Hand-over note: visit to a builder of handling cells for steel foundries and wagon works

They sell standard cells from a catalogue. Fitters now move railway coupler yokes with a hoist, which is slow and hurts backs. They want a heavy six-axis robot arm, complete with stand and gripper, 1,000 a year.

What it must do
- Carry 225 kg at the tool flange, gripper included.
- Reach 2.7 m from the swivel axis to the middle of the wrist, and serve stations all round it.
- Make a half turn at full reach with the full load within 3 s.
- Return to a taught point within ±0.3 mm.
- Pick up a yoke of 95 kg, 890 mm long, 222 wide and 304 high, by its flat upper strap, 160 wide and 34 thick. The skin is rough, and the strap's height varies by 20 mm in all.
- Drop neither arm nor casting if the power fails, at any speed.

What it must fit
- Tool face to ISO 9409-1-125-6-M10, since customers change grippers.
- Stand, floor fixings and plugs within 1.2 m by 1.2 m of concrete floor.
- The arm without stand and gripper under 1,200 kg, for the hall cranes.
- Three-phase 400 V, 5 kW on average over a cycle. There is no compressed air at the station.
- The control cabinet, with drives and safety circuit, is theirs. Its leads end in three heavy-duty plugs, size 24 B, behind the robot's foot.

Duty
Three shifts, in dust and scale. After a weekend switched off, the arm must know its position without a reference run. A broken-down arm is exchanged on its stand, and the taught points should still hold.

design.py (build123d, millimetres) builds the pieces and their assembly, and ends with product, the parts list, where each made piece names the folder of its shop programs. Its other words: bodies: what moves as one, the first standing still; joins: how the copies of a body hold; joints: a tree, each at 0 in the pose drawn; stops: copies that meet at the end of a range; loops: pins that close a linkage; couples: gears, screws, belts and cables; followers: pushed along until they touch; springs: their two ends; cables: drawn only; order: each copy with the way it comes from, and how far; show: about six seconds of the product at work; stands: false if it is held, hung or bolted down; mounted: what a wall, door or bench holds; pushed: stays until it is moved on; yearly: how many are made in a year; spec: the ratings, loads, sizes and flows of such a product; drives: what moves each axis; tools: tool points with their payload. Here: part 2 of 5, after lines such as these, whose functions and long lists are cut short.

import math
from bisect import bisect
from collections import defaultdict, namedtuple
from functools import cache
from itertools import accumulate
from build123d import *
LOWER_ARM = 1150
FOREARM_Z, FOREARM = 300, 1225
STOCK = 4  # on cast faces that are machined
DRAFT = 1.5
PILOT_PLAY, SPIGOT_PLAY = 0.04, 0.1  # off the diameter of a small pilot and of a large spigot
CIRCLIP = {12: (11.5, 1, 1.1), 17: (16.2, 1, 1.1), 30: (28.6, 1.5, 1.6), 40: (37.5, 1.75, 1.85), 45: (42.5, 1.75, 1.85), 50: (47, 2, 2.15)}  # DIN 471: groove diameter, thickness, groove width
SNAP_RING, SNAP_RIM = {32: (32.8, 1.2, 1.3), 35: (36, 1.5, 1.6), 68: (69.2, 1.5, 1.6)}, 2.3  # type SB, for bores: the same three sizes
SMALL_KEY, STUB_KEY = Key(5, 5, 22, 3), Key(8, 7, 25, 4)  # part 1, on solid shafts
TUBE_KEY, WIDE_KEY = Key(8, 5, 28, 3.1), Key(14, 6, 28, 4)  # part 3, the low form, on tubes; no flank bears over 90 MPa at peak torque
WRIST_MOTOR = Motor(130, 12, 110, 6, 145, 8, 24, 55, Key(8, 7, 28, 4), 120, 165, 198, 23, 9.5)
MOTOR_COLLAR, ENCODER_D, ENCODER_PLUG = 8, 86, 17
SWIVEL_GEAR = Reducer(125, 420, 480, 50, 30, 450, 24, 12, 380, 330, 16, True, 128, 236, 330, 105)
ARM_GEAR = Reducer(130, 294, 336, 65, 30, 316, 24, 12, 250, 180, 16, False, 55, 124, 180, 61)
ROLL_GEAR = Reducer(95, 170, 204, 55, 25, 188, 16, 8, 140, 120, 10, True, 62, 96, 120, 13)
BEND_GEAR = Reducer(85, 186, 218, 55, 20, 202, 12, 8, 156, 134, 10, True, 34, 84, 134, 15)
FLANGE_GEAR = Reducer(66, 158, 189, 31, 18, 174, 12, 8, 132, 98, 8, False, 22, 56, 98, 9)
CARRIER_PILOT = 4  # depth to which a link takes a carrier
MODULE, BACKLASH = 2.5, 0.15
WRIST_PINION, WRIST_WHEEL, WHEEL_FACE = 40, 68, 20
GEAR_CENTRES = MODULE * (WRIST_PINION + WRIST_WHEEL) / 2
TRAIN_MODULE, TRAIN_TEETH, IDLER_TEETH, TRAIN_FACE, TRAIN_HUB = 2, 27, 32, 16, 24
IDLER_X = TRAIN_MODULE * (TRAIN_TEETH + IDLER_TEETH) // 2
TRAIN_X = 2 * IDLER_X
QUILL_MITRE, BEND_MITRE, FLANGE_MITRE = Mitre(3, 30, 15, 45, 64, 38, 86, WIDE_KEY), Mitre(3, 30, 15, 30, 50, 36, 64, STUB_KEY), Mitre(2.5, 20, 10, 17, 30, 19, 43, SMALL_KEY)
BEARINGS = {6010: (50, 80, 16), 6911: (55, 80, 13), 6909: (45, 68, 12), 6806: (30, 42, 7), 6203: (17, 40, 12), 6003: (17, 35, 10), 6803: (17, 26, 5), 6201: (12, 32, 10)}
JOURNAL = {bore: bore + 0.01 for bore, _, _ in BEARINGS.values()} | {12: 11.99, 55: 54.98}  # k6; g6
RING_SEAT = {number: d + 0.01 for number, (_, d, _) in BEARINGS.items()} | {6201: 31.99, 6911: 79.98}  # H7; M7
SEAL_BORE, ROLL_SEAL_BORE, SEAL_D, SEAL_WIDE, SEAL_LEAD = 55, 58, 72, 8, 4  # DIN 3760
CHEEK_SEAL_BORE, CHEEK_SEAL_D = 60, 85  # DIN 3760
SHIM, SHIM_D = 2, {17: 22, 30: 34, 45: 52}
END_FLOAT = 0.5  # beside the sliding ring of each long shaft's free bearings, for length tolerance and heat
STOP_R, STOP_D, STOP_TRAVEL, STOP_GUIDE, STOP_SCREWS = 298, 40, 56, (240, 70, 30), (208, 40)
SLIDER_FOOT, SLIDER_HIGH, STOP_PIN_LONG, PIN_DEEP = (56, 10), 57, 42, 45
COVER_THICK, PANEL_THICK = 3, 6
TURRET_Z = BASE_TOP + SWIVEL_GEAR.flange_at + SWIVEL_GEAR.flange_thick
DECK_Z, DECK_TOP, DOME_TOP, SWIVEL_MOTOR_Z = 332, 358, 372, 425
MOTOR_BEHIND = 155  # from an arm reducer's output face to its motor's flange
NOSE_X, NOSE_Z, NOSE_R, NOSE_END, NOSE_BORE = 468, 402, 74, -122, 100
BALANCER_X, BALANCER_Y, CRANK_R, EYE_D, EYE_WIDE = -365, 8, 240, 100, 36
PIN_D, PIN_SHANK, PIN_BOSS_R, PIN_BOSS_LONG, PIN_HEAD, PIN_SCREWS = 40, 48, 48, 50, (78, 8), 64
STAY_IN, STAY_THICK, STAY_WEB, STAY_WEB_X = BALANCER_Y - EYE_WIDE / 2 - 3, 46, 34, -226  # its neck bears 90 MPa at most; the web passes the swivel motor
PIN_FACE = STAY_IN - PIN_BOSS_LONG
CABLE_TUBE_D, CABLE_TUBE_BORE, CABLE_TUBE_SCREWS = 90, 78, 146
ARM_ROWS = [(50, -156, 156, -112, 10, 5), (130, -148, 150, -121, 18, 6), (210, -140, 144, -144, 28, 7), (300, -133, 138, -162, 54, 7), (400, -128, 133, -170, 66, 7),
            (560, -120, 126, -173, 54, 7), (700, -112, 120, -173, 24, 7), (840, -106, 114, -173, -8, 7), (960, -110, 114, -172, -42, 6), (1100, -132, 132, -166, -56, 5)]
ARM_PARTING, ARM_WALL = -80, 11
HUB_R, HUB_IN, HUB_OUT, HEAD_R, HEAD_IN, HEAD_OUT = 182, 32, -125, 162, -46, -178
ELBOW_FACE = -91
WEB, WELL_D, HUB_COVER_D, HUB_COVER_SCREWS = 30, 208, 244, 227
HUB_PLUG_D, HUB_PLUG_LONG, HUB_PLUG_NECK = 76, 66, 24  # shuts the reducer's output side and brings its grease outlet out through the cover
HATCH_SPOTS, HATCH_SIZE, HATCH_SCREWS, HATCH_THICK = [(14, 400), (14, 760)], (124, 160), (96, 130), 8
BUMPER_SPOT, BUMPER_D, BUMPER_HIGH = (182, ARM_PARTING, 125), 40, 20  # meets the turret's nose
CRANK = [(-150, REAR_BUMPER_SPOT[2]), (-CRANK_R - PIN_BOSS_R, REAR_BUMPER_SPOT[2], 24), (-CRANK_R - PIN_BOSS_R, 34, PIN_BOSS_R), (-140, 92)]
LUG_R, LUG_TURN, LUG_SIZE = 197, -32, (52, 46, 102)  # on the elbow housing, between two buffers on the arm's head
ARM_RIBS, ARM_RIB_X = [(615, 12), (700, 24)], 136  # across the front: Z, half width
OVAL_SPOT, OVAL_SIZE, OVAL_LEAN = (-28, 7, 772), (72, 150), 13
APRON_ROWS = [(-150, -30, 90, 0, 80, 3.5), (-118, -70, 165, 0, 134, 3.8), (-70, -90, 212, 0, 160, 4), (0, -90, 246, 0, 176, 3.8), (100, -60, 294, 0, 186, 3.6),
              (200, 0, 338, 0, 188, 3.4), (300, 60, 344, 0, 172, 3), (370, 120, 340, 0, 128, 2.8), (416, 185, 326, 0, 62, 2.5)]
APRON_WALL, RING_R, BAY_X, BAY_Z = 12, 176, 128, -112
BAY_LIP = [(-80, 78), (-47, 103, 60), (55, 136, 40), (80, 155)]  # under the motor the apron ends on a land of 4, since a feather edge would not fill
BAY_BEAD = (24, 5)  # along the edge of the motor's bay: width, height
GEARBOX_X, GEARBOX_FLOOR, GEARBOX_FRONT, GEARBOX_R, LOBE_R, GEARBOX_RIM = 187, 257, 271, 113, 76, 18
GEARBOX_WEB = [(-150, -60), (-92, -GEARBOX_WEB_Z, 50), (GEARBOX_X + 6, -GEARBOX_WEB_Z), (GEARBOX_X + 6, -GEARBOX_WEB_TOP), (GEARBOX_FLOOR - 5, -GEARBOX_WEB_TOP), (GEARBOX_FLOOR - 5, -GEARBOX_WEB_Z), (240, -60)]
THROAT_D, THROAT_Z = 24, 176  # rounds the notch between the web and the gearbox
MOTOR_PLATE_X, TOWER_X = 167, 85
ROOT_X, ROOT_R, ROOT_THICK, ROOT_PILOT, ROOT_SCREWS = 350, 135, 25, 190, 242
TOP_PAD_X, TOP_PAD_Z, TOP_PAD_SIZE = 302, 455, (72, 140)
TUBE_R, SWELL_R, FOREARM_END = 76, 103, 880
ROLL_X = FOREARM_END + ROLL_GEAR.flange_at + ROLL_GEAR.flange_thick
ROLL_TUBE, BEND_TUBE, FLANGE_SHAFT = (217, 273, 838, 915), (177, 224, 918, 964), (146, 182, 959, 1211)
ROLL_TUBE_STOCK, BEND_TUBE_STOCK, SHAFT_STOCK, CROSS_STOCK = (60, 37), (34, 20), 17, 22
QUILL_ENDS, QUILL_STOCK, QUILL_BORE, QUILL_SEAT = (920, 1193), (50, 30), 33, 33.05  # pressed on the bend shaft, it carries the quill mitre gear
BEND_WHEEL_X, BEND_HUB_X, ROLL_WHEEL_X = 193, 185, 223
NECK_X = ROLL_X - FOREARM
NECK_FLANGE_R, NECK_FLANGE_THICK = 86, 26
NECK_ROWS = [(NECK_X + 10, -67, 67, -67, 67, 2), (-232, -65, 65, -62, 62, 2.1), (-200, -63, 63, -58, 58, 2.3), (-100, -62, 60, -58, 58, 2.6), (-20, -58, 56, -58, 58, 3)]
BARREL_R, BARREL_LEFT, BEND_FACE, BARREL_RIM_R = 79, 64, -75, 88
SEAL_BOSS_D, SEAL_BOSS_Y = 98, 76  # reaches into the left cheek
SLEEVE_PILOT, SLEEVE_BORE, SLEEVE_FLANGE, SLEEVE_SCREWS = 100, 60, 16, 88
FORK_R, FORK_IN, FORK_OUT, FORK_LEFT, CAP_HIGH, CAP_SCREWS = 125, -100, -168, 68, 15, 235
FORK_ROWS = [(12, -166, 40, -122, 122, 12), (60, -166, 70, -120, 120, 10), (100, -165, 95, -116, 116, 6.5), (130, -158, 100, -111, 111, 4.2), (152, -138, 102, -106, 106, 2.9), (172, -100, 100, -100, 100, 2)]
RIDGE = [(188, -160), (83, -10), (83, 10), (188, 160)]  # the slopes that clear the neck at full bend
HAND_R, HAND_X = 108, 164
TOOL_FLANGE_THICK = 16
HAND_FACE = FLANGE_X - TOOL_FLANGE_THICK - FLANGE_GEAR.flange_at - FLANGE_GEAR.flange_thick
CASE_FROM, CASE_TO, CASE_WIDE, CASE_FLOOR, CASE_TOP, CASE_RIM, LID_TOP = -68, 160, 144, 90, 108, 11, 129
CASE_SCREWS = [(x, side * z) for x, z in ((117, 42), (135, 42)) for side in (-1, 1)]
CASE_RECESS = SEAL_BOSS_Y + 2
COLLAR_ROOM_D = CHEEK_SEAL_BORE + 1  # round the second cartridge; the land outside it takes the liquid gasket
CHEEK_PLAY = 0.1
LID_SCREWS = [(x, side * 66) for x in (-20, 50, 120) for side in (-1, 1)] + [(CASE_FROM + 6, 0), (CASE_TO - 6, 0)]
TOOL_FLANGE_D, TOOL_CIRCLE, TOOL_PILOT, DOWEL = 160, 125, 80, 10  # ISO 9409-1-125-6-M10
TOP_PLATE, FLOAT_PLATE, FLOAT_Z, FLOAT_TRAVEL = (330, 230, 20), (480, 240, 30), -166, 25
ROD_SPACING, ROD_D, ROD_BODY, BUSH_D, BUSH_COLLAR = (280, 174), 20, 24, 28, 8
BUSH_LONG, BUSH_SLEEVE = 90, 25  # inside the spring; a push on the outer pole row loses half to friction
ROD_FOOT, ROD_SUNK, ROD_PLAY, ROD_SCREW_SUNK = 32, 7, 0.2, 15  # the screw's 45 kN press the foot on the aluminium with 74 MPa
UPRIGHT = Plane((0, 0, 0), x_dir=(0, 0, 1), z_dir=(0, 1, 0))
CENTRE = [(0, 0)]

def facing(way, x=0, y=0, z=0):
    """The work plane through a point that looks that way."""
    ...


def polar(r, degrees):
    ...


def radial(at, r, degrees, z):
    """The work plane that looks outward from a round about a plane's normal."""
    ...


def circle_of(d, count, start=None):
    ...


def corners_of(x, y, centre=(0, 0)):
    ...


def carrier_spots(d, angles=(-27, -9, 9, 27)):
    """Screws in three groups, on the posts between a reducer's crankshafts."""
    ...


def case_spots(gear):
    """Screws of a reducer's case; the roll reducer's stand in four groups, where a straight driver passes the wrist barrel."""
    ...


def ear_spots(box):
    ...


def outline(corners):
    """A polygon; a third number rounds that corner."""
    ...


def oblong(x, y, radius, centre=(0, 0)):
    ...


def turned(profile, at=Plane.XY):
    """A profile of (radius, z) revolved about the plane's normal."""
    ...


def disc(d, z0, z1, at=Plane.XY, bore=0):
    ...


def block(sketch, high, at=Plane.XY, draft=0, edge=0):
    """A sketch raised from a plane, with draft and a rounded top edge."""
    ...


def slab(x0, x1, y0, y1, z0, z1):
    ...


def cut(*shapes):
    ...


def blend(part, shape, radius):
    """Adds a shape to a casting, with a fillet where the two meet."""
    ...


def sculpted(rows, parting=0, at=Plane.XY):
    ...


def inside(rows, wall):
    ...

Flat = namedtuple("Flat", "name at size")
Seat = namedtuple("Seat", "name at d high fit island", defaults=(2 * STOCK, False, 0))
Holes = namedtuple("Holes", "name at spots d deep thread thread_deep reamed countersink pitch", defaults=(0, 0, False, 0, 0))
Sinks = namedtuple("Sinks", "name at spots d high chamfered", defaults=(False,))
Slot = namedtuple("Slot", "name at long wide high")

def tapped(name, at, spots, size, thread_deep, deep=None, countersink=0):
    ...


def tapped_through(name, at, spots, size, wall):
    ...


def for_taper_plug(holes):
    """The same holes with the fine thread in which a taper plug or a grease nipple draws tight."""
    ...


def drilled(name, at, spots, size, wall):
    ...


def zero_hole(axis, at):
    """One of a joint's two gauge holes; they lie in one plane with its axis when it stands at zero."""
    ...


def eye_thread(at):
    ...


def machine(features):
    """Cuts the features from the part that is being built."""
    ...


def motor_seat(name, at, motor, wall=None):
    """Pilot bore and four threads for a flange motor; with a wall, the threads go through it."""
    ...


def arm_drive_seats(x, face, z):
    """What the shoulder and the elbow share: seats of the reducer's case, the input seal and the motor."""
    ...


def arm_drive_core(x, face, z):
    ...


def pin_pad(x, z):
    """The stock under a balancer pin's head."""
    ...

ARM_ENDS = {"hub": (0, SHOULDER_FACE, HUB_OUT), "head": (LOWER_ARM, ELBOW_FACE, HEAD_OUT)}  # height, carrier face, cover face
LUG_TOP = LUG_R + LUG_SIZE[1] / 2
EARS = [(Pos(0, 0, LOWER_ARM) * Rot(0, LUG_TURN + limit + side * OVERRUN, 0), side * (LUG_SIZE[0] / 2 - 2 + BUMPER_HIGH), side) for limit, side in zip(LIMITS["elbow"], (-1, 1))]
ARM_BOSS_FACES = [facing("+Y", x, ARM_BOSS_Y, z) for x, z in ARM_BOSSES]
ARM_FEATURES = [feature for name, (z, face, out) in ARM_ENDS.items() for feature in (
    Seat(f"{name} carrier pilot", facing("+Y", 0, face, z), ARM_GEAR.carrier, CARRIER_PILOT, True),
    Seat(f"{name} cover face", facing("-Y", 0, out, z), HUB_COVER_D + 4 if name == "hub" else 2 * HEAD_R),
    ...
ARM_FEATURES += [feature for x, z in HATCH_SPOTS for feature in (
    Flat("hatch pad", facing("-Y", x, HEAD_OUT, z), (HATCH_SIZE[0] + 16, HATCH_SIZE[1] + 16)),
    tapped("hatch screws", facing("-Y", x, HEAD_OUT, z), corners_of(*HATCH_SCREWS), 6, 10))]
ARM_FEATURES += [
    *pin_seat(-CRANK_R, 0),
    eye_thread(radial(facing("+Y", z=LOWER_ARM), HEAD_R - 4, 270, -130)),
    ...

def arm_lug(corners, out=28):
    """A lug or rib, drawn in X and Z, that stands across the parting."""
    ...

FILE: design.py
@cache
def arm_form():
    with BuildPart() as form:
        add(sculpted(ARM_ROWS, ARM_PARTING, UPRIGHT))
        blend(form, turned([(0, HUB_IN), (HUB_R - 3, HUB_IN, 4), (HUB_R, ARM_PARTING), (HUB_R - 3, HUB_OUT + 6, 30), (130, HUB_OUT - STOCK), (0, HUB_OUT - STOCK)], facing("+Y")), 10)
        blend(form, turned([(0, HEAD_IN), (HEAD_R - 1, HEAD_IN, 4), (HEAD_R, ARM_PARTING), (HEAD_R - 8, HEAD_OUT + 10, 26), (122, HEAD_OUT - STOCK), (0, HEAD_OUT - STOCK)], facing("+Y", z=LOWER_ARM)), 10)
        for spot in HATCH_SPOTS:
            blend(form, block(oblong(HATCH_SIZE[0] + 6, HATCH_SIZE[1] + 6, 16, spot), 40, facing("-Y", y=HEAD_OUT + 40 - STOCK), 2 * DRAFT), 3)
        add([block(outline(CRANK), PIN_BOSS_LONG, facing("-Y", y=STAY_IN), edge=3), pin_pad(-CRANK_R, 0)])
        x, _, z = BUMPER_SPOT
        add(arm_lug([(100, z - 46), (x, z - 26, 6), (x, z + 26, 6), (100, z + 46)], 24))
        for frame, x, side in EARS:
            add(arm_lug([(x, 130), (x, LUG_TOP, 6), (x + side * 30, LUG_TOP, 12), (x + side * 70, 70)]).moved(frame))
        for z, half in ARM_RIBS:
            add(arm_lug([(90, z - half - 8), (ARM_RIB_X, z - half, 8), (ARM_RIB_X, z + half, 8), (90, z + half + 8)], 70))
        for at in ARM_BOSS_FACES:
            add(turned([(0, -24), (19, -24), (14, 0, 2), (0, 0)], at))
        oval = facing("+Y", *OVAL_SPOT).rotated((OVAL_LEAN, 0, 0))
        add(block(oblong(*OVAL_SIZE, 34), 12, oval.offset(-5), 20, 2))
        cut(block(oblong(OVAL_SIZE[0] - 24, OVAL_SIZE[1] - 24, 22), 6, oval.offset(8).reverse(), 30))
    return form.part


@cache
def arm_cores():
    case, flange, well = ARM_GEAR.body / 2 + STOCK, ARM_GEAR.flange / 2 + STOCK, WELL_D / 2 - STOCK
    with BuildPart() as room:
        add(sculpted(inside(ARM_ROWS, ARM_WALL), ARM_PARTING, UPRIGHT))
        for (z, face, _), rim in zip(ARM_ENDS.values(), (HUB_R + 2, HEAD_R + 2)):
            cut(turned([(0, -200), (124, -200), (124, face - 14, 8), (rim - 16, face - 14, 10), (rim, face + 10), (rim, 100), (0, 100)], facing("+Y", z=z)))
        for spot in HATCH_SPOTS:
            add(block(oblong(70, 110, 30, spot), 90, facing("-Y", y=HEAD_OUT + 50)))
    mouths = {"hub": [(case, -8), (flange, -8, 4), (flange, HUB_IN + 30), (0, HUB_IN + 30)], "head": [(case, HEAD_IN + 30), (0, HEAD_IN + 30)]}
    ends = [turned([(0, out - 40), (well, out - 40), (well, face - WEB - STOCK, 4), (34, face - WEB - STOCK), (34, face + STOCK), (case, face + STOCK, 2), *mouths[name]], facing("+Y", z=z))
            for name, (z, face, out) in ARM_ENDS.items()]
    return [room.part, *ends]


@cache
def make_lower_arm():
    with BuildPart() as arm:
        add(arm_form())
        cut(*arm_cores())
        machine(ARM_FEATURES)
    return arm.part


# ---------------------------------------------------------------- Elbow housing
GEARBOX_SPAN = (2 * (GEAR_CENTRES + LOBE_R) + 10, 2 * GEARBOX_R + 3)
PLATE_SCREWS = [(0, 9 - GEARBOX_R), (-56, 92), (56, 92)] + [(side * (GEAR_CENTRES + y), z) for side in (-1, 1) for y, z in (polar(LOBE_R - 9, a) for a in (74, 0, -74))]
PLATE_DOWELS, PLATE_DOWEL = [(122, -73), (-122, 73)], 8  # one locates the motor plate by a hole, the other clocks it by a slot
DOWEL_SLOT, DOWEL_DEEP = (10, 8.02), 12  # the slot lies along the line between the two
ROOT_FACE = facing("+X", ROOT_X, 0, FOREARM_Z)
GEARBOX_FACE = facing("-X", GEARBOX_X, 0, FOREARM_Z)
ROOT_DOWEL = [(ROOT_SCREWS / 2, 0)]
TOP_PAD = facing("+Z", TOP_PAD_X, 0, TOP_PAD_Z)
TOP_PAD_SPOTS = corners_of(40, 100)
BAY_FLOOR = ELBOW_FACE + MOTOR_BEHIND + STOCK
ELBOW_BOX_FACE, ELBOW_BOX = facing("+Y", 10, BAY_FLOOR, 160), (130, 100, 140)
HOUSING_FEATURES = [
    *arm_drive_seats(0, ELBOW_FACE, 0),
    tapped("junction box screws", ELBOW_BOX_FACE, ear_spots(ELBOW_BOX), 6, 11),
    Flat("motor plate face", GEARBOX_FACE, GEARBOX_SPAN),
    Seat("roll bearing seat", facing("-X", ROLL_TUBE[1] + END_FLOAT, 0, FOREARM_Z), RING_SEAT[6010], ROLL_TUBE[1] + END_FLOAT - GEARBOX_FLOOR, True),
    Seat("roll seal bore", facing("-X", ROLL_TUBE[1] + 14, 0, FOREARM_Z), SEAL_D, 14 - END_FLOAT, True),
    tapped("motor plate screws", GEARBOX_FACE, PLATE_SCREWS, 8, 17),
    Holes("dowel holes", GEARBOX_FACE, PLATE_DOWELS, PLATE_DOWEL, 11, reamed=True),
    Seat("forearm face", ROOT_FACE, 2 * ROOT_R + 10),
    Seat("forearm pilot", ROOT_FACE.offset(-10), ROOT_PILOT, 10, True),
    tapped("forearm screws", ROOT_FACE, [s for k, s in enumerate(circle_of(ROOT_SCREWS, 12)) if k not in (0, 5)], 12, 26),
    tapped("deep forearm screws", ROOT_FACE, circle_of(ROOT_SCREWS, 12)[0:6:5], 12, 26, ROOT_X - GEARBOX_FLOOR + 2),
    Holes("forearm dowel", ROOT_FACE, ROOT_DOWEL, DOWEL, 11, reamed=True),
    zero_hole("elbow", radial(facing("+Y"), RING_R - 1, 180, 40)),
    eye_thread(TOP_PAD),
    tapped("equipment pad", TOP_PAD, TOP_PAD_SPOTS, 6, 11)]


def gearbox_outline(less=0):
    """Round the wheels in the middle and a pinion at each side."""
    middle, lobe = GEARBOX_R - less, LOBE_R - less
    turn = math.degrees(math.acos((middle - lobe) / GEAR_CENTRES))
    on_lobe = [Vector(GEAR_CENTRES, 0) + Vector(polar(lobe, a)) for a in (-turn, 0, turn)]
    with BuildSketch() as sketch:
        with BuildLine():
            Line(polar(middle, -turn), on_lobe[0])
            ThreePointArc(*on_lobe)
            Line(on_lobe[2], polar(middle, turn))
            mirror(about=Plane.YZ)
            for side in (-1, 1):
                ThreePointArc(polar(middle, side * turn), (0, side * middle), polar(middle, 180 - side * turn))
        make_face()
    return sketch.sketch


@cache
def housing_form():
    with BuildPart() as apron:
        add(sculpted(APRON_ROWS, 0, UPRIGHT))
        wide, high = BAY_BEAD
        band = [(0, BAY_Z - wide), (BAY_X + wide, BAY_Z - wide, 70 + wide), (BAY_X + wide, 102, 60 - wide), (GEARBOX_X + 6 + wide, 182), (GEARBOX_X + 6 + wide, 260), (0, 260)]
        add(sculpted([(z, x0, x1, y0, y1 + high, fullness) for z, x0, x1, y0, y1, fullness in APRON_ROWS], 0, UPRIGHT).moved(Pos(high, 0, 0)) & block(outline(band), 200, facing("-Y", y=BAY_FLOOR + 204)))
        cut(sculpted([(z, 70, x1 - APRON_WALL, 20, y1 - APRON_WALL - 8, 2.6) for z, _, x1, _, y1, _ in APRON_ROWS[2:6]], 50, UPRIGHT) - disc(2 * RING_R - 8, -1, BAY_FLOOR + 2, facing("+Y")))
        bay = [(-200, BAY_Z), (BAY_X, BAY_Z, 70), (BAY_X, 110, 60), (GEARBOX_X + 6, 190), (GEARBOX_X + 6, 500), (-200, 500)]
        cut(block(outline(bay), 200, facing("-Y", y=BAY_FLOOR + 198)), slab(-200, GEARBOX_X + 6, -10, 100, 180, 500))
    with BuildPart() as form:
        add(apron.part)
        add(turned([(0, 0), (RING_R, 0), (RING_R - 2, BAY_FLOOR, 10), (0, BAY_FLOOR)], facing("+Y")))
        add(block(outline(GEARBOX_WEB), BAY_FLOOR, facing("+Y"), DRAFT))
        cut(disc(THROAT_D, -1, BAY_FLOOR + 1, facing("+Y", GEARBOX_X, 0, THROAT_Z)))
        half, lean = LUG_SIZE[0] / 2 + 1, Rot(0, LUG_TURN, 0)
        add(block(outline([(-half - 50, -160), (-half, -LUG_TOP - 1, 12), (half, -LUG_TOP - 1, 12), (half + 14, -160)]), BAY_FLOOR - 8, facing("+Y"), DRAFT, 4).moved(lean))
        add(block(oblong(*LUG_SIZE[:2], 12, (0, LUG_R)), LUG_SIZE[2], facing("-Y"), DRAFT, 3).moved(lean))
        cut(turned([(0, BAY_FLOOR), (125, BAY_FLOOR), (130, 220), (0, 220)], facing("+Y")))
        cut(block(outline([*BAY_LIP, (BAY_LIP[0][0], BAY_LIP[-1][1])]), 35, Plane.XY.offset(BAY_Z - 28)))
        add(block(gearbox_outline(), GEARBOX_FRONT - GEARBOX_X + STOCK, facing("+X", GEARBOX_X - STOCK, 0, FOREARM_Z), edge=16))
        add(turned([(0, -100), (ROOT_R - 8, -100), (ROOT_R, -40), (ROOT_R, STOCK), (0, STOCK)], ROOT_FACE))
        add(block(oblong(*TOP_PAD_SIZE, 8), 55, TOP_PAD.offset(-55), edge=3))
    return form.part


@cache
def housing_cores():
    nose, wall = ROOT_PILOT / 2 - STOCK, ROLL_TUBE[1] + 12 - ROOT_X
    with BuildPart() as gear_room:
        add(block(gearbox_outline(GEARBOX_RIM), 90, facing("+X", GEARBOX_FLOOR - 90, 0, FOREARM_Z), edge=6))
        add(turned([(0, -120), (32, -120), (32, wall), (nose, wall, 12), (nose, 30), (0, 30)], ROOT_FACE))
    return [gear_room.part, arm_drive_core(0, ELBOW_FACE, 0)]


@cache
def make_elbow_housing():
    with BuildPart() as housing:
        add(housing_form())
        cut(*housing_cores())
        machine(HOUSING_FEATURES)
    return housing.part


# ---------------------------------------------------------------- Motor plate
PLATE_THICK = GEARBOX_X - MOTOR_PLATE_X
PLATE_BACK = facing("-X", MOTOR_PLATE_X, 0, FOREARM_Z)
PLATE_PORTS = [(-36, 82), (36, -82)]  # the inlet below, the outlet above
WRIST_MOTOR_FACES = {"roll": facing("-X", MOTOR_PLATE_X, -GEAR_CENTRES, FOREARM_Z), "bend": facing("-X", MOTOR_PLATE_X, GEAR_CENTRES, FOREARM_Z), "flange": facing("-X", TOWER_X, 0, FOREARM_Z)}
PLATE_JOINT = facing("+X", GEARBOX_X, 0, FOREARM_Z)
HOLE_SPOT, SLOT_SPOT = [(y, -z) for y, z in PLATE_DOWELS]
SLOT_FLOOR = Plane(PLATE_JOINT.from_local_coords((*SLOT_SPOT, -DOWEL_DEEP)), PLATE_JOINT.from_local_coords(SLOT_SPOT) - PLATE_JOINT.from_local_coords(HOLE_SPOT), PLATE_JOINT.z_dir)
MOTOR_PLATE_FEATURES = [
    Flat("joint face", PLATE_JOINT, GEARBOX_SPAN),
    Holes("dowel hole", PLATE_JOINT, [HOLE_SPOT], PLATE_DOWEL, DOWEL_DEEP, reamed=True),
    Slot("dowel slot", SLOT_FLOOR, *DOWEL_SLOT, DOWEL_DEEP),
    *[Flat(f"{axis} motor face", Plane(at.origin + (0, math.copysign(8, at.origin.Y), 0), (0, 0, 1), at.z_dir), (GEARBOX_SPAN[1], 150)) for axis, at in WRIST_MOTOR_FACES.items() if axis != "flange"],
    Flat("flange motor face", WRIST_MOTOR_FACES["flange"], (140, 140)),
    *[feature for axis, at in WRIST_MOTOR_FACES.items() for feature in motor_seat(f"{axis} motor", at, WRIST_MOTOR, None if axis == "flange" else PLATE_THICK)],
    Sinks("screw seats", PLATE_BACK.offset(-9), PLATE_SCREWS, 14, 9 + STOCK + 1),
    drilled("plate screws", PLATE_BACK.offset(-9), PLATE_SCREWS, 8, PLATE_THICK - 9),
    for_taper_plug(tapped_through("grease ports", PLATE_BACK.offset(STOCK), PLATE_PORTS, 10, PLATE_THICK + STOCK))]


@cache
def motor_plate_form():
    joint = GEARBOX_FACE.offset(-STOCK)
    with BuildPart() as form:
        add(block(gearbox_outline(-1), PLATE_THICK + 2 * STOCK, joint, DRAFT))
        add(block(oblong(2 * GEAR_CENTRES + 136, 136, 14), PLATE_THICK + 2 * STOCK, joint, DRAFT))
        add(block(oblong(131, 131, 12), GEARBOX_X - TOWER_X + 2 * STOCK, joint, DRAFT))
    return form.part


@cache
def motor_plate_cores():
    return [disc(WRIST_MOTOR.pilot - 3, at.origin.X - GEARBOX_X - 30, 30, at) for at in WRIST_MOTOR_FACES.values()]


@cache
def make_motor_plate():
    with BuildPart() as plate:
        add(motor_plate_form())
        cut(*motor_plate_cores())
        machine(MOTOR_PLATE_FEATURES)
    return plate.part


# ---------------------------------------------------------------- Forearm; its origin is on its own axis, above the elbow
FOREARM_CLIP = facing("+Z", 850, -20, SWELL_R + 6)
ROLL_FLOOR = ROLL_TUBE[2] + BEARINGS[6010][2]
ROLL_INLET = radial(facing("+X"), SWELL_R, 225, (ROLL_FLOOR + ROLL_X - ROLL_GEAR.long) / 2)
FOREARM_FEATURES = [
    Seat("spigot end", facing("-X", ROOT_X - 8), ROOT_PILOT + 20),
    Seat("root face and spigot", facing("-X", ROOT_X), 2 * ROOT_R + 10, 8, True, ROOT_PILOT - SPIGOT_PLAY),
    Seat("screw face", facing("+X", ROOT_X + ROOT_THICK), 2 * ROOT_R + 10, 6, False, 216),
    drilled("root screws", facing("-X", ROOT_X), circle_of(ROOT_SCREWS, 12), 12, ROOT_THICK),
    Holes("dowel hole", facing("-X", ROOT_X), ROOT_DOWEL, DOWEL, 12, reamed=True),
    Seat("reducer flange face", facing("+X", FOREARM_END), 2 * SWELL_R + 14),
    Seat("reducer pilot", facing("+X", ROLL_FLOOR), ROLL_GEAR.body, FOREARM_END - ROLL_FLOOR, True),
    Seat("roll bearing seat", facing("+X", ROLL_TUBE[2]), RING_SEAT[6010], ROLL_FLOOR - ROLL_TUBE[2], True),
    Seat("roll seal bore", facing("+X", ROLL_TUBE[2] - 16), SEAL_D, 16, True),
    tapped("reducer screws", facing("+X", FOREARM_END), case_spots(ROLL_GEAR), 8, 18),
    for_taper_plug(tapped_through("grease inlet", ROLL_INLET, CENTRE, 10, SWELL_R - ROLL_GEAR.body // 2)),
    zero_hole("roll", radial(facing("+X"), SWELL_R, 135, FOREARM_END - 12)),
    tapped("cable clip screw", FOREARM_CLIP, [(0, 0)], 6, 11)]


@cache
def forearm_form():
    flange = ROOT_X + ROOT_THICK + STOCK
    with BuildPart() as form:
        add(turned([(0, ROOT_X - 12), (ROOT_PILOT / 2 + STOCK, ROOT_X - 12), (ROOT_PILOT / 2 + STOCK, ROOT_X - STOCK), (ROOT_R, ROOT_X - STOCK), (ROOT_R, flange), (106, flange), (104, 420, 60),
                    (TUBE_R + 4, 490, 150), (TUBE_R - 2, 790, 50), (SWELL_R, 832, 25), (SWELL_R, FOREARM_END + STOCK), (0, FOREARM_END + STOCK)], facing("+X")))
        blend(form, turned([(0, -20), (17, -20), (12, 0), (0, 0)], FOREARM_CLIP), 6)
    return form.part

@cache
def forearm_cores():
    return [turned([(0, ROOT_X - 50), (82, ROOT_X - 50), (82, 385), (90, 400), (90, 418, 20), (TUBE_R - 9, 488, 150), (TUBE_R - 14, 790), (72, ROLL_TUBE[2] - 14, 10),
                    (32, ROLL_TUBE[2] - 14), (32, ROLL_FLOOR + STOCK), (ROLL_GEAR.body / 2 - STOCK, ROLL_FLOOR + STOCK, 4), (ROLL_GEAR.body / 2 - STOCK, FOREARM_END + 40), (0, FOREARM_END + 40)], facing("+X"))]


@cache
def make_forearm():
    with BuildPart() as forearm:
        add(forearm_form())
        cut(*forearm_cores())
        machine(FOREARM_FEATURES)
    return forearm.part


# ---------------------------------------------------------------- Wrist barrel
BARREL_PORTS = [radial(facing("+Y"), BARREL_R, a, 20) for a in (90, 270)]
ROLL_OUTLET = radial(facing("+X"), NECK_FLANGE_R, 240, NECK_X + NECK_FLANGE_THICK / 2)  # before a crank of the roll reducer
CHEEK_BEARING_Y = BARREL_LEFT + 1 - BEARINGS[6911][2]
BARREL_FEATURES = [
    Seat("neck face", facing("-X", NECK_X), 2 * NECK_FLANGE_R + 10),
    Seat("sleeve pilot", facing("-X", NECK_X + 24), SLEEVE_PILOT, 24, True),
    tapped("neck screws", facing("-X", NECK_X), carrier_spots(ROLL_GEAR.out_circle), 10, 18),
    Holes("grease way", facing("-X", NECK_X), [polar(ROLL_GEAR.out_circle / 2, 120)], 6, 16),
    for_taper_plug(tapped("grease outlet", ROLL_OUTLET, CENTRE, 10, 13, 27)),
    zero_hole("roll", radial(facing("+X"), NECK_FLANGE_R, 135, NECK_X + 12)),
    zero_hole("bend", radial(facing("+Y"), BARREL_RIM_R, 90, -66)),
    Seat("rim face", facing("-Y", y=BEND_FACE - CARRIER_PILOT), 2 * BARREL_RIM_R + 10),
    Seat("carrier pilot", facing("-Y", y=BEND_FACE), BEND_GEAR.carrier, CARRIER_PILOT, True),
    tapped("carrier screws", facing("-Y", y=BEND_FACE), carrier_spots(BEND_GEAR.out_circle), 10, 18),
    Seat("left face", facing("+Y", y=BARREL_LEFT), 2 * BARREL_R + 10, island=SEAL_BOSS_D + 2),
    Seat("seal boss", facing("+Y", y=SEAL_BOSS_Y), SEAL_BOSS_D + 10),
    Seat("seal bore", facing("+Y", y=SEAL_BOSS_Y - SEAL_WIDE), CHEEK_SEAL_D, SEAL_WIDE, True),
    Seat("bearing seat", facing("+Y", y=CHEEK_BEARING_Y), RING_SEAT[6911], SEAL_BOSS_Y - SEAL_WIDE - CHEEK_BEARING_Y, True),
    *[for_taper_plug(tapped_through("grease ports", at, CENTRE, 10, 12)) for at in BARREL_PORTS]]


@cache
def barrel_form():
    right, left = BEND_FACE - CARRIER_PILOT - STOCK, BARREL_LEFT + STOCK
    with BuildPart() as form:
        add(turned([(0, right), (BARREL_RIM_R, right), (BARREL_RIM_R, -54, 4), (BARREL_R, -48, 6), (BARREL_R, left), (0, left)], facing("+Y")))
        blend(form, sculpted(NECK_ROWS), 3)
        add(disc(SEAL_BOSS_D, BARREL_LEFT, SEAL_BOSS_Y + STOCK, facing("+Y")))
        add(turned([(0, -STOCK), (NECK_FLANGE_R, -STOCK), (NECK_FLANGE_R, NECK_FLANGE_THICK, 4), (58, NECK_FLANGE_THICK + 8), (0, NECK_FLANGE_THICK + 8)], facing("+X", NECK_X)))
    return form.part


@cache
def barrel_cores():
    with BuildPart() as room:
        add(turned([(0, -110), (57, -110), (57, -46), (68, -36, 8), (68, 49, 10), (36, 49), (36, 107), (0, 107)], facing("+Y")))
        add(turned([(0, NECK_X - 40), (46, NECK_X - 40), (46, NECK_X + 16), (51, NECK_X + 22), (50, -66), (48.5, -60), (48.5, -20), (0, -20)], facing("+X")))
    return [room.part]


@cache
def make_wrist_barrel():
    with BuildPart() as barrel:
        add(barrel_form())
        cut(*barrel_cores())
        machine(BARREL_FEATURES)
    return barrel.part


# ---------------------------------------------------------------- Wrist fork; X points to the tool flange
BEND_SEAT = facing("-Y", y=BEND_FACE - BEND_GEAR.flange_at)
FORK_CLIP = facing("-X", -FORK_R - 4, -135, 0)
RIDGE_LEAN = math.degrees(math.atan2(RIDGE[3][0] - RIDGE[2][0], RIDGE[3][1] - RIDGE[2][1]))
FLANGE_INLET = Plane(Pos(RIDGE[2][0], 0, RIDGE[2][1]) * Rot(0, RIDGE_LEAN, 0) * facing("-X", z=50).location)  # in the upper slope
KNOCK_OUT_SPOTS = [polar(BEND_GEAR.case_circle / 2 + 1, a) for a in (120, 180, 240)]
FORK_FEATURES = [
    Seat("cap face", facing("-Y", y=FORK_OUT), 2 * FORK_R + 10),
    Seat("reducer flange room", BEND_SEAT, BEND_GEAR.flange + 3, BEND_SEAT.origin.Y - FORK_OUT, True),
    Seat("bend reducer pilot", facing("-Y", y=FORK_IN + 1), BEND_GEAR.body, FORK_IN + 1 - BEND_SEAT.origin.Y, True),
    tapped("bend reducer screws", BEND_SEAT, case_spots(BEND_GEAR), 8, 18),
    Holes("knock-out holes", BEND_SEAT, KNOCK_OUT_SPOTS, 8, 34),
    for_taper_plug(tapped("knock-out plugs", facing("+Y", y=FORK_IN), KNOCK_OUT_SPOTS, 10, 13)),
    tapped("cap screws", facing("-Y", y=FORK_OUT), circle_of(CAP_SCREWS, 8), 5, 10),
    Flat("gear case face", facing("+Y", CASE_TO - 44, FORK_LEFT).rotated((0, 90, 0)), (2 * HAND_R + 10, 90)),
    Seat("cartridge collar room", facing("+Y", TRAIN_X, BARREL_LEFT), COLLAR_ROOM_D),
    *[Seat("cartridge bore", facing("+Y", TRAIN_X + side * CHEEK_PLAY, 12), BEARINGS[6911][0], BARREL_LEFT - 12, True) for side in (-1, 1)],
    tapped("gear case screws", facing("+Y", y=FORK_LEFT), CASE_SCREWS, 8, 15),
    Seat("hand face", facing("+X", HAND_FACE), 2 * HAND_R + 10),
    Seat("flange reducer pilot", facing("+X", HAND_FACE - 18), FLANGE_GEAR.body, 18, True),
    tapped("flange reducer screws", facing("+X", HAND_FACE), case_spots(FLANGE_GEAR), 8, 14),
    for_taper_plug(tapped("grease inlet", FLANGE_INLET, CENTRE, 10, 13, 46)),
    zero_hole("bend", radial(facing("+Y"), FORK_R, 90, -115)),
    zero_hole("flange", radial(facing("+X"), HAND_R, 270, HAND_X + 6)),
    tapped("cable clip screw", FORK_CLIP, [(0, 0)], 6, 11)]


@cache
def fork_form():
    with BuildPart() as bridge:
        add(sculpted(FORK_ROWS))
        cut(block(outline([(0, -160), *RIDGE, (0, 160)]), 300, facing("+Y", y=FORK_IN - 2)))
    with BuildPart() as form:
        add(bridge.part)
        add(turned([(0, HAND_X), (HAND_R, HAND_X, 4), (HAND_R, 176, 4), (97, 179), (96, HAND_FACE + STOCK), (0, HAND_FACE + STOCK)], facing("+X")))
        cut(slab(0, CASE_TO + 2, FORK_LEFT + STOCK, 150, -150, 150))
        add(turned([(0, FORK_OUT - STOCK), (FORK_R, FORK_OUT - STOCK), (FORK_R, FORK_IN, 6), (0, FORK_IN)], facing("+Y")))
        cut(turned([(0, FORK_IN), (97, FORK_IN), (97, -52), (81, -38), (0, -38)], facing("+Y")))
        add(turned([(0, -12), (14, -12), (10, 0), (0, 0)], FORK_CLIP))
    return form.part


@cache
def fork_cores():
    seat, hand = BEND_SEAT.origin.Y - STOCK, FLANGE_GEAR.body / 2 - STOCK
    cheek = turned([(0, FORK_OUT - 30), (107, FORK_OUT - 30), (107, seat, 3), (89, seat), (89, FORK_IN + 10), (0, FORK_IN + 10)], facing("+Y"))
    with BuildPart() as gear_room:
        add(turned([(0, TRAIN_X - 25), (31, TRAIN_X - 25, 30), (31, HAND_FACE - 24), (34, HAND_FACE - 22), (34, HAND_FACE - 14), (hand, HAND_FACE - 14, 3), (hand, HAND_FACE + 30), (0, HAND_FACE + 30)], facing("+X")))
        add(disc(47, 0, FORK_LEFT + 30, facing("+Y", TRAIN_X)))
    return [cheek, gear_room.part]


@cache
def make_wrist_fork():
    with BuildPart() as fork:
        add(fork_form())
        cut(*fork_cores())
        machine(FORK_FEATURES)
    return fork.part


# ---------------------------------------------------------------- Gear case and its cover: the fork's left cheek
CASE_MIDDLE, CASE_LONG = (CASE_FROM + CASE_TO) / 2, CASE_TO - CASE_FROM
CASE_SPAN = (CASE_LONG + 10, CASE_WIDE + 10)
LID_SEAT = CASE_TOP + 12
GEAR_CASE_FEATURES = [
    Flat("back", facing("-Y", CASE_MIDDLE, FORK_LEFT), CASE_SPAN),
    Flat("rim", facing("+Y", CASE_MIDDLE, CASE_TOP), CASE_SPAN),
    Sinks("gear seats", facing("+Y", y=CASE_FLOOR), [(0, 0), (TRAIN_X, 0)], 61, 3),
    Sinks("idler seat", facing("+Y", y=CASE_FLOOR), [(IDLER_X, 0)], 71, 3),
    Sinks("screw seats", facing("+Y", y=CASE_FLOOR), CASE_SCREWS, 15, 3),
    *[Seat("recess", facing("-Y", x, CASE_RECESS), d, CASE_RECESS - FORK_LEFT) for x, d in ((0, SEAL_BOSS_D + 5), (TRAIN_X, COLLAR_ROOM_D))],
    *[Seat("cartridge bore", facing("+Y", x, CASE_RECESS - 1), BEARINGS[6911][0], CASE_FLOOR - CASE_RECESS + 1, True) for x in (0, TRAIN_X)],
    Holes("idler pin hole", facing("+Y", y=CASE_FLOOR), [(IDLER_X, 0)], 12, 14, reamed=True),
    drilled("case screws", facing("+Y", y=CASE_FLOOR), CASE_SCREWS, 8, CASE_FLOOR - FORK_LEFT),
    tapped("cover screws", facing("+Y", y=CASE_TOP), LID_SCREWS, 5, 10)]
GEAR_COVER_FEATURES = [
    Flat("rim", facing("-Y", CASE_MIDDLE, CASE_TOP), CASE_SPAN),
    Sinks("screw seats", facing("+Y", y=LID_SEAT), LID_SCREWS, 14, LID_TOP - LID_SEAT + 1),
    drilled("cover screws", facing("+Y", y=LID_SEAT), LID_SCREWS, 5, LID_SEAT - CASE_TOP),
    for_taper_plug(tapped_through("grease port", facing("+Y", y=LID_TOP), [(IDLER_X, 0)], 10, 10))]


def case_outline(less=0):
    x0, x1, z = CASE_FROM + less, CASE_TO - less, CASE_WIDE / 2 - less
    return outline([(x0, -z, 44 - less), (x1, -z, 36 - less), (x1, z, 36 - less), (x0, z, 44 - less)])


@cache
def gear_case_form():
    rim = facing("-Y", y=CASE_TOP + STOCK)
    with BuildPart() as form:
        add(block(case_outline(), CASE_TOP - FORK_LEFT + 2 * STOCK, rim, DRAFT))
        cut(block(case_outline(CASE_RIM), CASE_TOP + STOCK - CASE_FLOOR - 2, rim, DRAFT))
    return form.part


@cache
def make_gear_case():
    with BuildPart() as case:
        add(gear_case_form())
        machine(GEAR_CASE_FEATURES)
    return case.part


@cache
def gear_cover_form():
    rim, high = facing("+Y", y=CASE_TOP - STOCK), LID_TOP - CASE_TOP + STOCK
    with BuildPart() as form:
        add(block(case_outline(), high, rim, DRAFT, 12))
        cut(block(case_outline(CASE_RIM + 6), high - 10, rim, 2 * DRAFT, 6))
    return form.part


@cache
def make_gear_cover():
    with BuildPart() as cover:
        add(gear_cover_form())
        machine(GEAR_COVER_FEATURES)
    return cover.part


# ================================================================ Turned pieces, each along its own Z
# outer, inner: (diameter, z) from the lower end up; grooves and recesses, which are grooves in the bore: (diameter, z, width); keys: (key, diameter, middle)
Turned = namedtuple("Turned", "outer inner grooves keys recesses", defaults=((), (), (), ()))
Wheel = namedtuple("Wheel", "blank module teeth start face key")
EDGE = 0.5


def stepped(*steps, start=0, hollow=False):
    """A profile from (diameter, upper end) steps, with both ends chamfered."""
    out, z = (1 if hollow else -1) * 2 * EDGE, start
    points = []
    for d, end in steps:
        points += [(d, z), (d, end)]
        z = end
    (d0, z0), (d1, z1) = points[0], points[-1]
    return ((d0 + out, z0), (d0, z0 + EDGE), *points[1:-1], (d1, z1 - EDGE), (d1 + out, z1))


def bored(*steps, start=0):
    return stepped(*steps, start=start, hollow=True)


def clip_groove(d, face, side):
    """The groove of a circlip that lies against a hub's face, above it (1) or below it (-1)."""
    groove, _, wide = CIRCLIP[d]
    return (groove, face if side > 0 else face - wide, wide)


def snap_groove(d, face):
    """The groove of a snap ring that lies on a bearing's outer ring."""
    groove, _, wide = SNAP_RING[d]
    return (groove, face, wide)


def mitre_groove(gear, apex=0, side=1):
    """The circlip groove for a mitre gear whose apex lies above it (1) or below it (-1)."""
    return clip_groove(gear.bore, apex + side * (SHIM - gear.front), side)


def mitre_key(gear, apex=0, side=1):
    return (gear.key, gear.bore, apex + side * (1 + gear.key.long / 2 - gear.back))


def key_shape(key, d, middle, high=None):
    with BuildPart() as part:
        with BuildSketch(Plane.YZ.offset(d / 2 - key.sunk)):
            with Locations((0, middle)):
                SlotOverall(key.long, key.wide, rotation=90)
        extrude(amount=high or key.high)
    return part.part


def keyway_top(key, d):
    return d / 2 + key.high - key.sunk + 0.3


def keyway(key, d, z0, z1):
    return slab(0, keyway_top(key, d), -key.wide / 2, key.wide / 2, z0, z1)


@cache
def turned_piece(shape):
    back = shape.inner[::-1] or ((0, shape.outer[-1][1]), (0, shape.outer[0][1]))
    with BuildPart() as part:
        add(turned([(d / 2, z) for d, z in (*shape.outer, *back)]))
        for d, z, wide in shape.grooves:
            cut(disc(d + 20, z, z + wide, bore=d))
        for d, z, wide in shape.recesses:
            cut(disc(d, z, z + wide))
        for key in shape.keys:
            cut(key_shape(*key))
    return part.part


def flank_angle(module, teeth, r):
    """Half the angle that a 20 degree involute tooth spans at radius r."""
    pitch = module * teeth / 2
    base = pitch * math.cos(math.radians(20))
    involute = lambda q: math.tan(math.acos(base / q)) - math.acos(base / q)
    return 90 / teeth + math.degrees(involute(pitch) - involute(max(r, base)) - BACKLASH / 2 / pitch)


def toothed(module, teeth):
    pitch = module * teeth / 2
    root = pitch - 1.25 * module
    radii = (max(root + 0.25 * module, pitch * math.cos(math.radians(20))), pitch, pitch + module)
    foot = flank_angle(module, teeth, radii[0]) + math.degrees(0.15 * module / root)
    edges = []
    for a in (360 * k / teeth for k in range(teeth)):
        up, down = ([polar(r, a + side * flank_angle(module, teeth, r)) for r in radii[::-side]] for side in (-1, 1))
        edges += [Edge.make_line(polar(root, a - foot), up[0]), Edge.make_three_point_arc(*up), Edge.make_three_point_arc(up[2], polar(radii[2], a), down[0]), Edge.make_three_point_arc(*down),
                  Edge.make_line(down[2], polar(root, a + foot)), Edge.make_line(polar(root, a + foot), polar(root, a + 360 / teeth - foot))]
    return Face(Wire(edges))


@cache
def gear_wheel(wheel):
    with BuildPart() as gear:
        add(turned_piece(wheel.blank))
        gaps = Face(Wire.make_circle(tip_d(wheel.module, wheel.teeth)), [toothed(wheel.module, wheel.teeth).outer_wire()])
        cut(block(gaps, wheel.face, Plane.XY.offset(wheel.start)))
        if wheel.key:
            cut(keyway(wheel.key, wheel.blank.inner[1][0], -1, 100))
    return gear.part


def tip_d(module, teeth):
    return module * (teeth + 2)


PINION_X = MOTOR_PLATE_X + MOTOR_COLLAR
PINION_TIP, WHEEL_TIP, TRAIN_TIP = tip_d(MODULE, WRIST_PINION), tip_d(MODULE, WRIST_WHEEL), tip_d(TRAIN_MODULE, TRAIN_TEETH)
PINION_LONG = {"roll": ROLL_WHEEL_X + WHEEL_FACE - PINION_X, "bend": WRIST_MOTOR.shaft_long - MOTOR_COLLAR + 1}
# The spur gears run at up to 14.4 m/s: their flanks are hobbed with stock, and a gear grinder outside the shop finishes them to grade 6 after hardening
ROLL_PINION = Wheel(Turned(stepped((44, ROLL_WHEEL_X - PINION_X), (PINION_TIP, PINION_LONG["roll"])), bored((24, PINION_LONG["roll"]))), MODULE, WRIST_PINION, ROLL_WHEEL_X - PINION_X, WHEEL_FACE, WRIST_MOTOR.key)
BEND_PINION = Wheel(Turned(stepped((44, BEND_WHEEL_X - PINION_X), (PINION_TIP, BEND_WHEEL_X - PINION_X + WHEEL_FACE), (44, PINION_LONG["bend"])), bored((24, PINION_LONG["bend"]))), MODULE, WRIST_PINION, BEND_WHEEL_X - PINION_X, WHEEL_FACE, WRIST_MOTOR.key)
ROLL_WHEEL = Wheel(Turned(stepped((WHEEL_TIP, WHEEL_FACE), (76, 33), (59, 34)), bored((50, 34))), MODULE, WRIST_WHEEL, 0, WHEEL_FACE, WIDE_KEY)
BEND_HUB, BEND_RIM = ROLL_TUBE[0] - SHIM - BEND_HUB_X, BEND_WHEEL_X - BEND_HUB_X
BEND_WHEEL = Wheel(Turned(stepped((50, BEND_RIM), (WHEEL_TIP, BEND_RIM + WHEEL_FACE), (50, BEND_HUB)), bored((30, BEND_HUB))), MODULE, WRIST_WHEEL, BEND_RIM, WHEEL_FACE, TUBE_KEY)
TRAIN_GEAR = Wheel(Turned(stepped((24, 1), (TRAIN_TIP, 1 + TRAIN_FACE), (32, TRAIN_HUB)), bored((17, TRAIN_HUB))), TRAIN_MODULE, TRAIN_TEETH, 1, TRAIN_FACE, SMALL_KEY)
IDLER_SHOULDER = 3
IDLER_RING = IDLER_SHOULDER + BEARINGS[6201][2]
IDLER_GEAR = Wheel(Turned(stepped((tip_d(TRAIN_MODULE, IDLER_TEETH), TRAIN_FACE)), bored((28, IDLER_SHOULDER), (RING_SEAT[6201], TRAIN_FACE)), recesses=(snap_groove(32, IDLER_RING),)),
                   TRAIN_MODULE, IDLER_TEETH, 0, TRAIN_FACE, None)


def seal_land(shoulder, side):
    """From a bearing's shoulder inward: the lead-in of 20 degrees for the seal's lip, its track, the step to the tube."""
    track = [(JOURNAL[50], 0), (ROLL_SEAL_BORE - 3, 0), (ROLL_SEAL_BORE, SEAL_LEAD), (ROLL_SEAL_BORE, 2 * SEAL_WIDE), (ROLL_TUBE_STOCK[0], 2 * SEAL_WIDE)]
    return [(d, shoulder + side * z) for d, z in track][::side]


ROLL_ENDS = stepped((JOURNAL[50], ROLL_TUBE[3]), start=ROLL_TUBE[0])
ROLL_PLUG_D, ROLL_PLUG_LEAD, ROLL_PLUG_X = 49.98, 2, ROLL_FLOOR + 1  # g6 from the circlip's groove on: the keyed input gear of the roll reducer slides on it
ROLL_PLUG = ((JOURNAL[50], ROLL_PLUG_X), (ROLL_PLUG_D, ROLL_PLUG_X), (ROLL_PLUG_D, ROLL_TUBE[3] - ROLL_PLUG_LEAD), (ROLL_PLUG_D - 2 * ROLL_PLUG_LEAD, ROLL_TUBE[3]))
ROLL_SHAFT = Turned((*ROLL_ENDS[:2], *seal_land(ROLL_TUBE[1], 1), *seal_land(ROLL_TUBE[2], -1), *ROLL_PLUG),
                    bored((RING_SEAT[6806], BEND_TUBE[1] + END_FLOAT), (ROLL_TUBE_STOCK[1], ROLL_TUBE[3]), start=ROLL_TUBE[0]),
                    (clip_groove(50, ROLL_WHEEL_X, -1), clip_groove(50, ROLL_FLOOR, 1)), ((WIDE_KEY, 50, ROLL_WHEEL_X + 17), (WIDE_KEY, 50, ROLL_TUBE[3] - 22)))
BEND_SHAFT = Turned(stepped((JOURNAL[30], BEND_TUBE[1]), (BEND_TUBE_STOCK[0], BEND_TUBE[2]), (QUILL_SEAT, BEND_TUBE[3] - 12), (QUILL_BORE - 0.4, BEND_TUBE[3]), start=BEND_TUBE[0]),
                    bored((RING_SEAT[6803], FLANGE_SHAFT[1] + END_FLOAT), (BEND_TUBE_STOCK[1], FLANGE_SHAFT[2] - END_FLOAT), (RING_SEAT[6803], BEND_TUBE[3]), start=BEND_TUBE[0]),
                    (clip_groove(30, BEND_HUB_X, -1),), ((TUBE_KEY, 30, BEND_HUB_X + BEND_HUB / 2),))
QUILL_BEARING_X = FOREARM - QUILL_MITRE.back - SHIM - BEARINGS[6909][2]
INNER_BEARING_X = FOREARM - FLANGE_MITRE.back - SHIM - BEARINGS[6003][2]
BEVEL_QUILL = Turned(stepped((46, ROLL_X), (QUILL_STOCK[0], QUILL_BEARING_X), (JOURNAL[45], QUILL_ENDS[1]), start=QUILL_ENDS[0]),
                     bored((QUILL_BORE, BEND_TUBE[3]), (QUILL_STOCK[1], INNER_BEARING_X), (RING_SEAT[6003], QUILL_ENDS[1]), start=QUILL_ENDS[0]),
                     (mitre_groove(QUILL_MITRE, FOREARM),), (mitre_key(QUILL_MITRE, FOREARM),), (snap_groove(35, INNER_BEARING_X + BEARINGS[6003][2]),))
# The inner shaft runs at 3200 rpm in three ball bearings, on which it would whirl at 4600
INNER_SHAFT = Turned(stepped((JOURNAL[17], FLANGE_SHAFT[3]), start=FLANGE_SHAFT[0]), (),
                     (clip_groove(17, BEND_TUBE[0], -1), clip_groove(17, BEND_TUBE[3], 1), clip_groove(17, INNER_BEARING_X, -1), mitre_groove(FLANGE_MITRE, FOREARM)),
                     ((SMALL_KEY, 17, FLANGE_SHAFT[0] + 14), mitre_key(FLANGE_MITRE, FOREARM)))
CARTRIDGE_Y, TRAIN_Y = FLANGE_MITRE.back + SHIM, CASE_FLOOR + TRAIN_GEAR.start
CROSS_SHOULDERS = (CARTRIDGE_Y + BEARINGS[6203][2], CASE_FLOOR - BEARINGS[6203][2])
CROSS_SHAFT = Turned(stepped((JOURNAL[17], CROSS_SHOULDERS[0]), (CROSS_STOCK, CROSS_SHOULDERS[1]), (JOURNAL[17], CASE_FLOOR + TRAIN_HUB + 3), start=FLANGE_MITRE.front - SHIM - 3), (),
                     (mitre_groove(FLANGE_MITRE, side=-1), clip_groove(17, CASE_FLOOR + TRAIN_HUB, 1)), (mitre_key(FLANGE_MITRE, side=-1), (SMALL_KEY, 17, CASE_FLOOR + TRAIN_HUB / 2)))
COLLAR_Y = CHEEK_BEARING_Y + BEARINGS[6911][2] + END_FLOAT  # the bend reducer locates the fork, and the left cheek floats in its bearing
# The press into the gear case closes a cartridge's upper seat by 0.02, so it is made that much wider; it has 0.1 of end float
CARTRIDGE = Turned((*stepped((BEARINGS[6911][0] - SPIGOT_PLAY, CHEEK_BEARING_Y - 1), start=CARTRIDGE_Y)[:-1],
                    *stepped((JOURNAL[55], COLLAR_Y), (CHEEK_SEAL_BORE - 2, CASE_RECESS), start=CHEEK_BEARING_Y - 1)[1:-2], (CHEEK_SEAL_BORE, COLLAR_Y + 2),  # the lead-in for the seal's lip
                    *stepped((CHEEK_SEAL_BORE, CASE_RECESS), (BEARINGS[6911][0] + 0.03, CASE_FLOOR))[2:]),
                   bored((RING_SEAT[6203], CROSS_SHOULDERS[0]), (35, CROSS_SHOULDERS[1] - 0.1), (RING_SEAT[6203] + 0.02, CASE_FLOOR), start=CARTRIDGE_Y))
IDLER_PIN = Turned(stepped((12.04, CASE_FLOOR), (16, TRAIN_Y + IDLER_SHOULDER), (JOURNAL[12], TRAIN_Y + TRAIN_FACE), start=CASE_FLOOR - 13), (), (clip_groove(12, TRAIN_Y + IDLER_RING, 1),))
SLEEVE_RING = -QUILL_MITRE.back - SHIM
BEVEL_SLEEVE = Turned(stepped((SLEEVE_PILOT - SPIGOT_PLAY, NECK_X - CARRIER_PILOT + SLEEVE_FLANGE), (76, SLEEVE_RING + 4), start=NECK_X - CARRIER_PILOT),
                      bored((SLEEVE_BORE, QUILL_BEARING_X - FOREARM), (RING_SEAT[6909], SLEEVE_RING + 4), start=NECK_X - CARRIER_PILOT), recesses=(snap_groove(68, SLEEVE_RING),))
SLEEVE_SPOTS = carrier_spots(SLEEVE_SCREWS, (-15, 15))
SLEEVE_FEATURES = [drilled("sleeve screws", facing("-Z", z=NECK_X - CARRIER_PILOT), SLEEVE_SPOTS, 6, SLEEVE_FLANGE)]
TUBE_FOOT, TUBE_RING = TURRET_Z - SWIVEL_GEAR.long, 358
CABLE_TUBE = Turned(stepped((160, TUBE_FOOT), (CABLE_TUBE_D - 0.2, DOME_TOP), start=TUBE_FOOT - 8), bored((CABLE_TUBE_BORE, DOME_TOP), start=TUBE_FOOT - 8), ((85, TUBE_RING - 2, 4),))
CABLE_TUBE_FEATURES = [drilled("tube screws", facing("-Z", z=TUBE_FOOT - 8), circle_of(CABLE_TUBE_SCREWS, 4), 6, 8)]
EYE_START = BALANCER_Y - EYE_WIDE / 2 - PIN_FACE
EYE_END = EYE_START + EYE_WIDE + 0.2
PIN_FITS = (PIN_SHANK - 0.02, PIN_D - PILOT_PLAY)
BALANCER_PIN = Turned(stepped((PIN_HEAD[0], 0), (PIN_FITS[0], EYE_START), (PIN_FITS[1], EYE_END + 6), start=-PIN_HEAD[1]), (), (clip_groove(PIN_D, EYE_END, 1),))
PIN_FEATURES = [drilled("head screws", facing("-Z", z=-PIN_HEAD[1]), circle_of(PIN_SCREWS, 4), 6, PIN_HEAD[1])]
HUB_PLUG = Turned(stepped((HUB_PLUG_D + 0.08, 8 - HUB_PLUG_LONG), (HUB_PLUG_NECK + 12, 0), (HUB_PLUG_NECK, COVER_THICK), start=-HUB_PLUG_LONG))
HUB_PLUG_FEATURES = [for_taper_plug(tapped("grease outlet", facing("+Z", z=COVER_THICK), CENTRE, 10, 13, HUB_PLUG_LONG + COVER_THICK + 1))]
STOP_PIN = Turned(stepped((STOP_D + 0.06, STOP_PIN_LONG), start=-PIN_DEEP))
STOP_SLIDER = Turned(stepped(SLIDER_FOOT, (STOP_D, SLIDER_HIGH)))

NOSE_CAP = Turned(((NOSE_BORE - 1, -12), (NOSE_BORE + 0.08, -11), (NOSE_BORE + 0.08, 0), (116, 0), (116, 4), (128, 4), (128, 12), (108, 20)))
CHEEK_CAP = Turned(((2 * FORK_R - 2, 0), (2 * FORK_R - 2, 5), (2 * FORK_R - 4, 6), (222, 6), (190, CAP_HIGH)))
CAP_FEATURES = [Seat("room for the screw heads", facing("-Z", z=8), 170, 9), drilled("cap screws", facing("-Z"), circle_of(CAP_SCREWS, 8), 5, 6), for_taper_plug(tapped_through("grease port", facing("-Z", z=8), [(0, 0)], 10, CAP_HIGH - 8))]
TOOL_FLANGE = Turned(stepped((TOOL_FLANGE_D, TOOL_FLANGE_THICK), start=-CARRIER_PILOT))
TOOL_FACE = facing("+Z", z=TOOL_FLANGE_THICK)
FLANGE_OUTLET = radial(Plane.XY, TOOL_FLANGE_D / 2, 120, 7)  # before a crank of the flange reducer
TOOL_FLANGE_FEATURES = [
    Seat("carrier pilot", facing("-Z"), FLANGE_GEAR.carrier, CARRIER_PILOT, True),
    Seat("tool pilot", TOOL_FACE.offset(-6), TOOL_PILOT, 6, True),
    drilled("carrier screws", TOOL_FACE, carrier_spots(FLANGE_GEAR.out_circle), 8, TOOL_FLANGE_THICK),
    Sinks("screw seats", TOOL_FACE.offset(-9), carrier_spots(FLANGE_GEAR.out_circle), 14, 10),
    tapped_through("tool screws", TOOL_FACE, circle_of(TOOL_CIRCLE, 6), 10, TOOL_FLANGE_THICK + CARRIER_PILOT),
    Holes("grease way", facing("-Z"), [polar(45, -120)], 6, 7),
    for_taper_plug(tapped("grease outlet", FLANGE_OUTLET, CENTRE, 10, 13, 36)),
    zero_hole("flange", radial(Plane.XY, TOOL_FLANGE_D / 2, 180, 6)),
    Holes("dowel hole", TOOL_FACE, [(TOOL_CIRCLE / 2, 0)], DOWEL, 10, reamed=True)]
CENTRING_RING = Turned(stepped((TOOL_PILOT - PILOT_PLAY, 11)), bored((60, 11)))
GUIDE_ROD = Turned(stepped((ROD_FOOT - PILOT_PLAY, FLOAT_Z), (ROD_BODY, -BUSH_LONG - FLOAT_TRAVEL), (ROD_D - ROD_PLAY, 0), start=FLOAT_Z - ROD_SUNK))
ROD_FEATURES = [tapped("upper thread", facing("+Z"), [(0, 0)], 12, 24), tapped("lower thread", facing("-Z", z=FLOAT_Z - ROD_SUNK), [(0, 0)], 12, 24)]
GUIDE_BUSH = Turned(stepped((BUSH_SLEEVE, -TOP_PLATE[2] - BUSH_COLLAR), (38, -TOP_PLATE[2]), (BUSH_D + 0.05, 0), start=-BUSH_LONG), bored((ROD_D, 0), start=-BUSH_LONG))


def turned_and_machined(shape, features):
    with BuildPart() as part:
        add(turned_piece(shape))
        machine(features)
    return part.part


def make_roll_pinion():
    return gear_wheel(ROLL_PINION)


def make_bend_pinion():
    return gear_wheel(BEND_PINION)


def make_roll_wheel():
    return gear_wheel(ROLL_WHEEL)


def make_bend_wheel():
    return gear_wheel(BEND_WHEEL)


def make_train_gear():
    return gear_wheel(TRAIN_GEAR)


def make_idler_gear():
    return gear_wheel(IDLER_GEAR)


def make_roll_shaft():
    return turned_piece(ROLL_SHAFT)


def make_bend_shaft():
    return turned_piece(BEND_SHAFT)


def make_inner_shaft():
    return turned_piece(INNER_SHAFT)


def make_bevel_quill():
    return turned_piece(BEVEL_QUILL)


def make_cross_shaft():
    return turned_piece(CROSS_SHAFT)


def make_cartridge():
    return turned_piece(CARTRIDGE)


def make_idler_pin():
    return turned_piece(IDLER_PIN)


def make_balancer_pin():
    return turned_and_machined(BALANCER_PIN, PIN_FEATURES)


def make_hub_plug():
    return turned_and_machined(HUB_PLUG, HUB_PLUG_FEATURES)


def make_stop_pin():
    return turned_piece(STOP_PIN)


def make_stop_slider():
    return turned_piece(STOP_SLIDER)


def make_nose_cap():
    return turned_piece(NOSE_CAP)


def make_centring_ring():
    return turned_piece(CENTRING_RING)


def make_guide_bush():
    return turned_piece(GUIDE_BUSH)


def make_bevel_sleeve():
    return turned_and_machined(BEVEL_SLEEVE, SLEEVE_FEATURES)

def make_cable_tube():
    return turned_and_machined(CABLE_TUBE, CABLE_TUBE_FEATURES)
